Hand-over from the visit to the BMX importer

They want a roller chain for single-speed and BMX bicycles, sold as an open strand with whatever closes it. Their riders set the rear wheel exactly where they like it, and today's chains leave it too far forward or back.

What it must fit
- Sprockets for 1/2 x 1/8 inch chain to ISO 9633: pitch 12.70 mm, within 0.05 when taut; rollers 7.75 mm across; at least 3.4 mm clear for the tooth.
- 25 teeth in front and 9 behind. The axle slots run from 328 to 342 mm behind the crank axle. One strand must serve the whole slot, with axle positions no more than 7 mm apart.
- Frame clearance: 10.5 mm across the chain at its widest, closing joint included.

Use
- Hard everyday pedalling pulls about 1.5 kN. A standing start pulls 3 kN and must leave no lasting stretch, on the sprockets as well as between them.
- Breaking load 8 kN or more.
- Rain, mud and winter storage. Chain oil is the only care it gets, and the sides should stay bright.
- Riders shorten and close it at home with an ordinary hand chain tool and pliers, with no more than 150 N on the tool's handle.
- Mass of the strand: 360 g at most.

Business
- 200,000 chains a year.
- Works cost, packed: 5 dollars.
- The maker is a chain works. It will pay for one new forming die for side plates, not a family of them, and has nobody to handle or finish single pieces by hand.

## Design

**Where the axle can sit**

The loop runs to the rear wheel and back, so one pitch more or less moves the axle by half a pitch, 6.35 mm. An ordinary chain alternates narrow and wide links and can only change by two pitches. That is 12.7 mm, and the importer allows 7. So I make every link the same, narrow at one end and wide at the other, with its plates cranked between.

The alternative is an ordinary chain with one cranked link for adjustment. It gives the same steps, but needs an inner, an outer and a cranked plate, and I have one die. With identical links, one plate does everything: turned over, it is the other side of the link.

With 25 and 9 teeth, loops of 69, 70 and 71 pitches put the axle at about 329, 335 and 341 mm. The strand therefore has 71 links. On the 9-tooth cog each joint turns 360/9 = 40°.

The price is that a cranked plate bends under pull, and this governs the plate.

**A joint without a bush**

The usual joint has a pin, a bush and a roller. Here that means 142 plates, 71 rollers, 71 bushes, 70 pins and a closing piece: 355 pieces, or 1.4 cents each at 5 dollars. Instead I draw a collar out of each plate's narrow end. The pin turns inside the two collars and the roller outside them. That leaves 284 pieces and 1.8 cents each.

A plain hole in the plate would be simpler still, but the pin would bear on only 1.2 mm: 750/(3.63 × 1.2) = 172 MPa at 1.5 kN. The collar stands 1.1 mm high, and behind its 0.4 mm mouth radius it gives 1.9 mm of straight bore, so the pressure falls to 109 MPa. The two collars leave 1.3 mm between them, where oil can lie.

The pin is 3.63 mm and the collar bore 3.73. Nickel of 0.006 mm on the plates leaves 0.088 mm of play. Pull takes up half of that, so I put the plate's holes 12.66 mm apart, and the taut pitch is 12.66 + 0.044 = 12.704 mm.

**The plate and its crank**

The tooth gets 3.5 mm. With 1.2 mm plates and 0.12 mm between nested plates on each side, the crank steps by 1.32 mm. The link is then 3.5 + 2 × 1.2 + 2 × 1.32 = 8.54 mm over its plates, and 9.54 over the pin heads.

At 3 kN each plate carries 1500 N. With both ends held square, the crank sees half the offset as its lever: 1500 × 0.66 = 990 N mm. The waist is 6.66 mm wide, so its section modulus is 6.66 × 1.2²/6 = 1.6 mm³. That gives 620 MPa of bending and 190 of direct pull, about 810 MPa. The curved bends raise this; I estimate 980. Soft carbon steel would fold. C45 hardened to about 50 HRC yields near 1400 MPa and springs back.

At 8 kN the moment is 2640 N mm, and the fully yielded section bears about 2900 with the direct pull allowed for. Plates of 1.0 mm would see 2240 against about 1900, and fail. Plates of 1.5 mm would add some 50 g and make the chain 10.7 mm wide, over both limits. So 1.2 mm stays.

At 28 million plates a year they come from soft-annealed strip in a progressive die: pierced, the collar's starting hole shaved, collar drawn, arcs coined, outline notched, cranked and parted. Inside bend radii are 1.8 mm, one and a half thicknesses, with a short flat between the bends. The pin hole is shaved after cranking, so that scatter in the bend does not change the span. Hardening, tumbling and nickel follow; the nickel is there for the mud and the bright sides.

**Rollers and pins**

Rollers are cold formed from 16MnCr5 wire, case hardened and tumbled. A bore of 5.1 mm on 4.93 mm collars leaves enough play to run as formed, without grinding. At 3.35 mm long they are 0.15 mm shorter than the gap between the plates.

Pins are cropped from wire of the same steel, squared in a header, case hardened and ground centreless. The wide eyes are 3.60 mm, or 3.588 plated, so each pin has 0.042 mm of interference. Its ends are riveted to 3.70 mm. That laps the eye, yet passes the plated collar bore of 3.718 when a rider drives the pin out. The spread is only 2%, because a hard case bears little more.

**Closing the loop at home**

A clip link would need a plate of its own and so a second die. A plain loose pin would leave the rider lining up four plates by hand. I give the closing pin a 3.5 mm guide, 11.9 mm long, which spans the whole joint before the tight part enters. It then breaks off at a neck 2.5 mm across.

A flange of 4.0 mm stops the pin on the near plate. Its body is 3.64 mm, and its seat in the far plate 3.63, like the other pins. Beyond the far plate stands a soft, hollow tail, which a cone spreads into a head. The neck is 0.6 mm long, half a plate thickness, so that no plate drops into it. This pin is headed, then drilled and necked on a lathe. At one per chain, its cost still has to be worked out.

An ordinary chain tool has no cone point, and a closing pin left unriveted may work out under a standing rider. So each chain comes with a loose cone of 60°, 5.5 mm across and 6.2 mm long, turned from bar and case hardened. A socket in its back, 3.8 mm wide, slips over the tool's point, which is under 3.6 mm if it passes the eyes. The rider snaps off the guide, turns the chain round in the tool and presses the cone into the tail. With the cone in place, its back is 6.4 mm from the plate. The closing pin stands out 10.5 mm when the tool starts to press it in, so the tool opens far enough.

The push must not drive the pin back out. Tail and neck are a ring of 0.75 mm² in section. At 500 MPa they resist with 2π × 375 = 2360 N outward, and the cone, friction included, needs about three quarters of that, 1.8 kN. At an estimated 780 MPa on 13.6 mm² in each eye, the pin's grip is 2 × 0.12 × 780 × 13.6 = 2.5 kN. With the cone the pack holds 285 pieces, still 1.8 cents each.

**Building the strand**

No finished piece is bought in. Each wide end covers its neighbour's narrow end, so the strand grows link by link:

1. The lower plate goes under the last narrow end.
2. The roller drops over its collar.
3. The upper plate closes both.
4. Forked shims hold the side gaps while the pin is pressed and riveted, then come out.

The finished strand is preloaded round a 9-tooth cog at just over 3 kN, checked for length and stiff joints, oiled and packed with its closing pin and cone. The first link has no pin yet, so its two plates swing separately in the pack.

**Check against the importer's list**

- Sprocket fit: met for rollers, 7.75 mm. For the tooth, 3.49 mm clear after plating is only 0.09 over the limit, and the closing pin's seat allows 0.15 for scatter in the cranks; how closely they can be held has to be worked out. The taut pitch is 12.704 mm before the preload; after it, the pitch hangs on the span still to be set, as told under 3 kN.
- Axle positions: met, 6.35 mm apart, with all three inside the slot.
- Width: met, 9.54 mm at the pins. The closing joint is at most 10.1 mm, even if the whole neck stays on.
- Mass: met, about 320 g.
- 3 kN without lasting stretch: missed by sum on the 9-tooth cog. The cranks hold by sum, but the collar roots are the weak spot. On the 9-tooth cog I estimate 1300 MPa at the root notch at only 1.5 kN, and a standing start doubles that, well past yield. The notch will give locally; how much longer the chain then stays has to be tried. The preload therefore runs round a 9-tooth cog at just over 3 kN, so that the roots take their set in the works. How much the pitch grows there has to be measured, and the plate's span shortened by as much before release. If the pitch still grows after that, or a root cracks, the joint needs bushes after all, 71 pieces more.
- Everyday pedalling at 1.5 kN: not shown. Those 1300 MPa return at the collar roots on every trip round the cog, and under repeated pull hardened C45 bears far less than its yield. The preload leaves the roots in compression, which helps. Their fatigue life must be calculated before release; if it falls short, bushes are needed here too.
- 8 kN breaking load: to be tested. By sum the cranks pass, but by less than a tenth of the load. Pin shear is easy at 4000/10.3 = 390 MPa, but bending governs: with the pull centred in eye and bore, 4000 × 2.07/4.7 = 1760 MPa. The load crowds towards the collar's mouth and eases this; unless a closer sum shows that the pin holds, it must be thicker.
- Home tools: to be tested. By sum the loose cone has room in the tool, and the pin's grip outdoes the push on its tail, 2.5 kN against 1.8. The cone's fit in common tools has to be tried, and so has the head that it makes. Handle force is to be tested; I estimate 115 N at worst, for driving out a riveted pin.
- Weather and bright sides: to be tested.
- 5 dollars: not costed. One plate, no bushes and unground rollers serve it; the loose cone adds to it. Shaving 28 million pin holes is the risk, and needs a hopper-fed press.
- One die, no handwork: the die is met, since all plates are alike. Feeding plates, rollers, pins and shims without hands isn't shown; the assembling machine is still to be designed.

The shorter span is not yet in the model: it still has the plate's holes 12.66 mm apart, with nothing taken off for the preload round the 9-tooth cog.

Three more things need trying. The collar stretches the edge of its starting hole by nearly 80%, which only a shaved edge may bear. The pins' hard case must take its 2% spread without cracking. The closing pin's guide flares to 3.60 mm, a hair over the plated eyes, so it needs a push from the tool there.

design.py (build123d, millimetres) builds the pieces and their assembly, and ends with product, the parts list, where each made piece names the folder of its shop programs. Its other words: bodies: what moves as one, the first standing still; joins: how the copies of a body hold; joints: a tree, each at 0 in the pose drawn; order: each copy with the way it comes from, and how far; show: about six seconds of the product at work; set: formed after fitting; beside: lies by the product; part_of: the larger machine; yearly: how many are made in a year; spec: the ratings, loads, sizes and flows of such a product.

FILE: design.py
"""Half-link bicycle chain, 1/2 x 1/8 inch: an open strand, its snap-off connecting pin and the cone that rivets it."""
from itertools import accumulate
from math import asin, atan2, cos, hypot, radians, sin, tan

from build123d import *


# Sizes that meet the sprocket: ISO 9633, 1/2 x 1/8 inch
PITCH = 12.7
ROLLER_D = 7.75
INNER_WIDTH = 3.5  # 3.4 at least

# The joint has no bush: the pin is tight in two wide ends, and turns in the collars of two narrow ends
PIN_HOLE = 3.6
PIN_TIGHT, PIN_PLAY = 0.03, 0.1  # before plating
PIN_D = PIN_HOLE + PIN_TIGHT
COLLAR_BORE = PIN_D + PIN_PLAY
NICKEL = 0.006  # on the plates
SPAN = round(PITCH - PIN_PLAY / 2 + NICKEL, 2)  # between a plate's holes; pulled taut, the play makes up the pitch

# Plate: the pin hole of the wide end at the origin, the collar of the narrow end at x = SPAN
PLATE_T = 1.2
NOSE, NOSE_R = (-5.9, 0), 3  # corners of the outline, and the radii that round them
PEAK, PEAK_R = (-2, 5.2), 2
WAIST, WAIST_R = (6, 2.8), 12
EYE_R = 4.6
PLATE_EDGE = 0.3  # the outer edge, rolled over by the die and by tumbling
SIDE_GAP = 0.12  # between nested plates, each side
CRANK = PLATE_T + SIDE_GAP
CRANK_X, CRANK_ANGLE = 6.1, 40
CRANK_R = 1.5 * PLATE_T  # the least that the strip bears, which lengthens the crank a little
NARROW_WIDTH = INNER_WIDTH + 2 * PLATE_T
OUTER_WIDTH = NARROW_WIDTH + 2 * CRANK
COLLAR_D, COLLAR_H = COLLAR_BORE + PLATE_T, 1.1  # as high as a shaved hole draws; oil lies between the two
COLLAR_MOUTH = 0.4  # the radius over which the collar is drawn in
COLLAR_ROOT = 0.35  # wider than the roller's edge, which it keeps on both collars
GROOVE_R, GROOVE_FROM, GROOVE_ARC = 3.3, 88, 48  # two coined arcs beside the pin
GROOVE_W = 0.7
GROOVE_DEPTH = 0.15

# Roller, on the two collars
ROLLER_BORE, ROLLER_L, ROLLER_EDGE = 5.1, INNER_WIDTH - 0.15, 0.2

# Pin, riveted
HEAD_D = PIN_HOLE + 0.1  # laps the eye, and passes the collars when a chain tool pushes the pin out
HEAD_H, HEAD_EDGE = 0.5, 0.25
PIN_L = OUTER_WIDTH + 2 * HEAD_H

# Connecting pin: flange, body, seat, tail, neck and guide along z. The seat is as thick as the other pins, and as tight.
JOINER_L, JOINER_EDGE = 22, 0.1
FLANGE_D, FLANGE_L = 4, 0.35  # at the blunt end: stops on the near plate
BODY_D = PIN_D + 0.01  # tight in the near eye after the seat has passed it, free in the collars
SEAT_PLAY = 0.15  # inside the far plate, for the scatter of the cranks
TAIL_Z = FLANGE_L + OUTER_WIDTH  # the far plate's outer face; the pin is hard up to here, and soft beyond
TAIL_D, TAIL_L = PIN_HOLE - 0.05, 0.6  # tapers, and leads the seat into the eyes
HOLLOW_D = 1.8  # through guide, neck and tail: the riveting cone enters it and spreads the tail to HEAD_D
HOLLOW_Z = TAIL_Z - 1  # room for a cone of 60 to 90 degrees; it ends within the far plate
HOLLOW_POINT = 0.3 * HOLLOW_D  # the drill's
BODY_L = TAIL_Z + TAIL_L
NECK_D, NECK_L = 2.5, 0.6  # shorter than a plate is thick, so that none drops into it
GUIDE_D = PIN_HOLE - 0.1  # slides through the eyes by hand
FLARE_L, FLARE_LAND = 1.5, 0.3  # the guide widens to the eyes' size, and centres each without stretching it
TIP_D, TIP_L, TIP_R = 1.8, 1.2, 1
DIMPLE_D, DIMPLE_DEPTH = 2, 0.5  # centres the chain tool

# Riveting cone, loose in the pack: slips over the chain tool's point and spreads the connecting pin's tail
CONE_D, CONE_TIP_D, CONE_ANGLE, CONE_EDGE = 5.5, 0.6, 60, 0.2
SOCKET_D, SOCKET_DEPTH = PIN_HOLE + 0.2, 2  # takes any point that passes the eyes
CONE_L = SOCKET_DEPTH + (CONE_D - CONE_TIP_D) / 2 / tan(radians(CONE_ANGLE / 2))

START, START_HEADING = (-13, -31), -155
TURNS = [
    -49, -8, -100, -3, -28, -9, -22, -19, -62, -34, 14, -16, 1, -30, -25, -21, -5, -29, -10, -30, -5, -18, -17,
    -13, 44, 84, 43, 7, -41, -51, -27, -47, 0, -8, -14, -15, -3, -78, -40, 5, 110, -35, 54, -1, 47, -4, -24, 10,
    -19, -64, -18, -17, -11, -11, -8, -11, -8, -47, -17, -30, -43, -21, -16, 18, -36, -73, -26, -53, -5, -18]
SWUNG = 10
MOST_TURN = 111  # just beyond, the cranks of two links meet
JOINER_AT, JOINER_HEADING = (33.8, -41), -35
JOINER_LEAN = 0.7
CONE_AT = (33, -50)

LINKS = len(TURNS) + 1
HEADINGS = list(accumulate(TURNS, initial=START_HEADING))
EYES = list(accumulate((Vector(SPAN, 0).rotate(Axis.Z, h) for h in HEADINGS), initial=Vector(*START, PIN_L / 2)))


def eye_tangent():
    """Where the flank from the waist runs into the round head of the narrow end."""
    dx, dy = SPAN - WAIST[0], WAIST[1]
    lean = asin(EYE_R / hypot(dx, dy)) - atan2(dy, dx)
    return SPAN - EYE_R * sin(lean), EYE_R * cos(lean)


def make_plate():
    """Cranked plate, above the chain's middle plane z = 0. Turned over, it is the other plate of the link."""
    high, low = (OUTER_WIDTH - PLATE_T) / 2, (NARROW_WIDTH - PLATE_T) / 2
    run = CRANK / tan(radians(CRANK_ANGLE))
    side = [eye_tangent(), WAIST, PEAK]
    corners = [*side, NOSE, *[(x, -y) for x, y in reversed(side)]]
    with BuildPart() as plate:
        with BuildSketch(Plane.XZ):
            with BuildLine():
                FilletPolyline((-PITCH, high), (CRANK_X - run / 2, high), (CRANK_X + run / 2, low), (2 * PITCH, low),
                               radius=CRANK_R + PLATE_T / 2)
                offset(amount=PLATE_T / 2)
            make_face()
        extrude(amount=PITCH, both=True)
        with BuildSketch():
            with BuildLine():
                FilletPolyline(*corners, radius=[WAIST_R, PEAK_R, NOSE_R, PEAK_R, WAIST_R])
                ThreePointArc(corners[-1], (SPAN + EYE_R, 0), corners[0])
            make_face()
        extrude(amount=OUTER_WIDTH, mode=Mode.INTERSECT)
        outside = [face for face in plate.faces() if face.normal_at().Z > 0.5]
        edges = [edge for face in outside for edge in face.edges()]
        fillet([edge for edge in edges if edges.count(edge) == 1], PLATE_EDGE)
        with BuildSketch(Plane.XY.offset(INNER_WIDTH / 2)):
            with Locations((SPAN, 0)):
                Circle(COLLAR_D / 2)
        extrude(amount=-COLLAR_H)
        fillet(plate.edges(Select.LAST).filter_by(GeomType.CIRCLE).sort_by(Axis.Z)[-1], COLLAR_ROOT)
        Hole(PIN_HOLE / 2)
        with Locations((SPAN, 0)):
            Hole(COLLAR_BORE / 2)
        fillet(plate.edges(Select.LAST).filter_by(GeomType.CIRCLE).sort_by(Axis.Z)[-1], COLLAR_MOUTH)
        with BuildSketch(Plane.XY.offset(OUTER_WIDTH / 2)):
            SlotArc(CenterArc((0, 0), GROOVE_R, GROOVE_FROM, GROOVE_ARC, mode=Mode.PRIVATE), GROOVE_W)
            mirror(about=Plane.XZ)
        extrude(amount=-GROOVE_DEPTH, mode=Mode.SUBTRACT)
    return plate.part


def make_roller():
    """Turns on the two collars, between the narrow ends."""
    with BuildPart() as roller:
        Cylinder(ROLLER_D / 2, ROLLER_L)
        Hole(ROLLER_BORE / 2)
        fillet(roller.edges().filter_by(GeomType.CIRCLE), ROLLER_EDGE)
    return roller.part


def make_pin():
    """Pressed into both wide ends, then riveted over them."""
    with BuildPart() as pin:
        Cylinder(PIN_D / 2, OUTER_WIDTH)
        with BuildSketch(Plane.XY.offset(OUTER_WIDTH / 2)):
            Circle(HEAD_D / 2)
        extrude(amount=HEAD_H)
        fillet(pin.edges().sort_by(Axis.Z)[-1], HEAD_EDGE)
        mirror(about=Plane.XY)
    return pin.part


def joiner_side():
    """The connecting pin's side as (radius, z), from under the flange to the end of the flare, without the neck."""
    seat, guide = TAIL_Z - PLATE_T - SEAT_PLAY, BODY_L + NECK_L
    return [(BODY_D / 2, FLANGE_L), (BODY_D / 2, seat - JOINER_EDGE), (PIN_D / 2, seat), (PIN_D / 2, TAIL_Z), (TAIL_D / 2, BODY_L),
            (PIN_HOLE / 2, guide), (PIN_HOLE / 2, guide + FLARE_LAND), (GUIDE_D / 2, guide + FLARE_L)]


def make_connecting_pin():
    """The guide lines up the eyes, the body is pressed in, the guide snapped off, and the tail riveted over the far plate."""
    with BuildPart() as pin:
        with BuildSketch(Plane.XZ) as half:
            Polygon((0, DIMPLE_DEPTH), (DIMPLE_D / 2, 0), (FLANGE_D / 2, 0), (FLANGE_D / 2, FLANGE_L), *joiner_side(),
                    (GUIDE_D / 2, JOINER_L - TIP_L), (TIP_D / 2, JOINER_L), (0, JOINER_L), align=None)
            fillet(half.vertices().filter_by(lambda v: v.X > 0.1 and v.Y > JOINER_L - 2 * TIP_L), TIP_R)
            with Locations((NECK_D / 2, BODY_L)):
                Rectangle(PIN_D, NECK_L, align=Align.MIN, mode=Mode.SUBTRACT)
            Polygon((0, HOLLOW_Z - HOLLOW_POINT), (HOLLOW_D / 2, HOLLOW_Z), (HOLLOW_D / 2, JOINER_L), (0, JOINER_L),
                    align=None, mode=Mode.SUBTRACT)
            lips = half.vertices().filter_by(lambda v: v.X > GUIDE_D / 2)
            chamfer([lips.sort_by_distance((PIN_D, z))[0] for z in (0, BODY_L, BODY_L + NECK_L)], JOINER_EDGE)
        revolve(axis=Axis.Z)
    return pin.part


def make_riveting_cone():
    """Stands on its socket, tip up."""
    with BuildPart() as cone:
        with BuildSketch(Plane.XZ) as half:
            Polygon((0, SOCKET_DEPTH), (SOCKET_D / 2, SOCKET_DEPTH), (SOCKET_D / 2, 0), (CONE_D / 2, 0),
                    (CONE_D / 2, SOCKET_DEPTH), (CONE_TIP_D / 2, CONE_L), (0, CONE_L), align=None)
            chamfer(half.vertices().filter_by(lambda v: v.Y < SOCKET_DEPTH / 2), CONE_EDGE)
        revolve(axis=Axis.Z)
    return cone.part


if __name__ == "__main__":
    plate, roller, pin = make_plate(), make_roller(), make_pin()
    lower, upper = Rot(180, 0, 0), Rot(0, 0, 0)
    places = [Pos(eye) * Rot(0, 0, heading) * side for eye, heading in zip(EYES, HEADINGS) for side in (lower, upper)]
    places[0] = Pos(EYES[1]) * Rot(0, 0, START_HEADING + SWUNG) * Pos(-SPAN, 0) * lower
    beside = Pos(*JOINER_AT, FLANGE_D / 2) * Rot(0, 0, JOINER_HEADING) * Rot(0, 90 + JOINER_LEAN, 0)
    assembly = Compound(children=[
        *[place * plate for place in places],  # Plate
        *[Pos(eye) * roller for eye in EYES[1:]],  # Roller
        *[Pos(eye) * pin for eye in EYES[1:-1]],  # Pin
        beside * make_connecting_pin(),  # Connecting pin-1
        Pos(*CONE_AT) * make_riveting_cone(),  # Riveting cone-1
    ])

# Link n is two plates and pin n - 1 at its wide end; roller n turns on the collars of its narrow end.
# Link 1 has no pin until the loop is closed, so that each of its plates swings by itself.
STILL = 11  # the link that stands still
NUMBERS, JOINTS = range(1, LINKS + 1), range(1, LINKS)
UP, DOWN = [0, 0, 1], [0, 0, -1]


def plates(n):
    return [f"Plate-{2 * n - 1}", f"Plate-{2 * n}"]


def link_copies(n):
    return [*plates(n), f"Pin-{n - 1}"] if n > 1 else ["Plate-2"]


def hinge(n, swung=0):
    """Pin n turns in the collars of link n; the link further from the still one moves."""
    on, moves, axis = (n, n + 1, UP) if n >= STILL else (n + 1, n, DOWN)
    turn = TURNS[n - 1] - swung
    return {"name": f"joint {n}", "type": "hinge", "on": f"link {on}", "moves": f"link {moves}", "at": EYES[n],
            "axis": axis, "range": [-MOST_TURN - turn, MOST_TURN - turn], "limp": True}


def link_steps(n):
    """The plates close on their roller and over the narrow end before them. Shims keep the side gaps while it is pinned."""
    lower, upper = plates(n)
    ways = {lower: DOWN, f"Roller-{n}": UP, upper: UP, **({f"Pin-{n - 1}": UP} if n > 1 else {})}
    return [{"put": [copy], "from": way, "travel": PITCH} for copy, way in ways.items()]


def wrap(joints, teeth):
    """Joint values that lay these joints as round a sprocket with so many teeth."""
    move = {f"joint {n}": -360 / teeth - TURNS[n - 1] for n in joints}
    return {**move, "free plate": move["joint 1"] + SWUNG}


product = {
    "name": "Half-link bicycle chain with connecting pin",
    "yearly": 200000,
    "pieces": {
        "Plate": {"folder": "plate", "material": "steel C45", "finish": "nickel"},
        "Roller": {"folder": "roller", "material": "case-hardening steel 16MnCr5", "finish": "steel"},
        "Pin": {"folder": "pin", "material": "case-hardening steel 16MnCr5", "finish": "dark grey steel", "set": True},
        "Connecting pin": {"folder": "connecting_pin", "material": "case-hardening steel 16MnCr5", "finish": "blackened steel"},
        "Riveting cone": {"folder": "riveting_cone", "material": "case-hardening steel 16MnCr5", "finish": "steel"},
    },
    "bodies": {**{f"link {n}": link_copies(n) for n in sorted(NUMBERS, key=lambda n: n != STILL)},
               "free plate": ["Plate-1"], **{f"roller {n}": [f"Roller-{n}"] for n in NUMBERS}},
    "joins": [[f"Pin-{n}", plate, how] for n in JOINTS for plate in plates(n + 1) for how in ("press", "stake")],
    "joints": [*[hinge(n) for n in (*range(STILL, LINKS), *range(STILL - 1, 0, -1))],
               {**hinge(1, SWUNG), "name": "free plate", "moves": "free plate"},
               *[{"name": f"roller {n}", "type": "hinge", "on": f"link {n}", "moves": f"roller {n}", "at": EYES[n], "axis": UP}
                 for n in NUMBERS]],
    "order": [*[step for n in NUMBERS for step in link_steps(n)], {"put": ["Connecting pin-1"], "from": UP, "travel": PITCH},
              {"put": ["Riveting cone-1"], "from": UP, "travel": PITCH}],
    "show": [{"move": wrap(JOINTS, 80), "seconds": 2.5},
             {"move": wrap([*JOINTS[:6], *JOINTS[-6:]], 9), "seconds": 1.5},
             {"move": {**{f"joint {n}": 0 for n in JOINTS}, "free plate": 0, f"roller {LINKS}": 360}, "seconds": 2}],
    "beside": ["Connecting pin-1", "Riveting cone-1"],
    "part_of": "bicycle",
    "spec": {"grams": 320, "loads": [{"on": f"Roller-{STILL + 1}", "newtons": 3000, "at": EYES[STILL + 1],
                                      "way": (EYES[STILL + 1] - EYES[STILL]).normalized()}]},
}
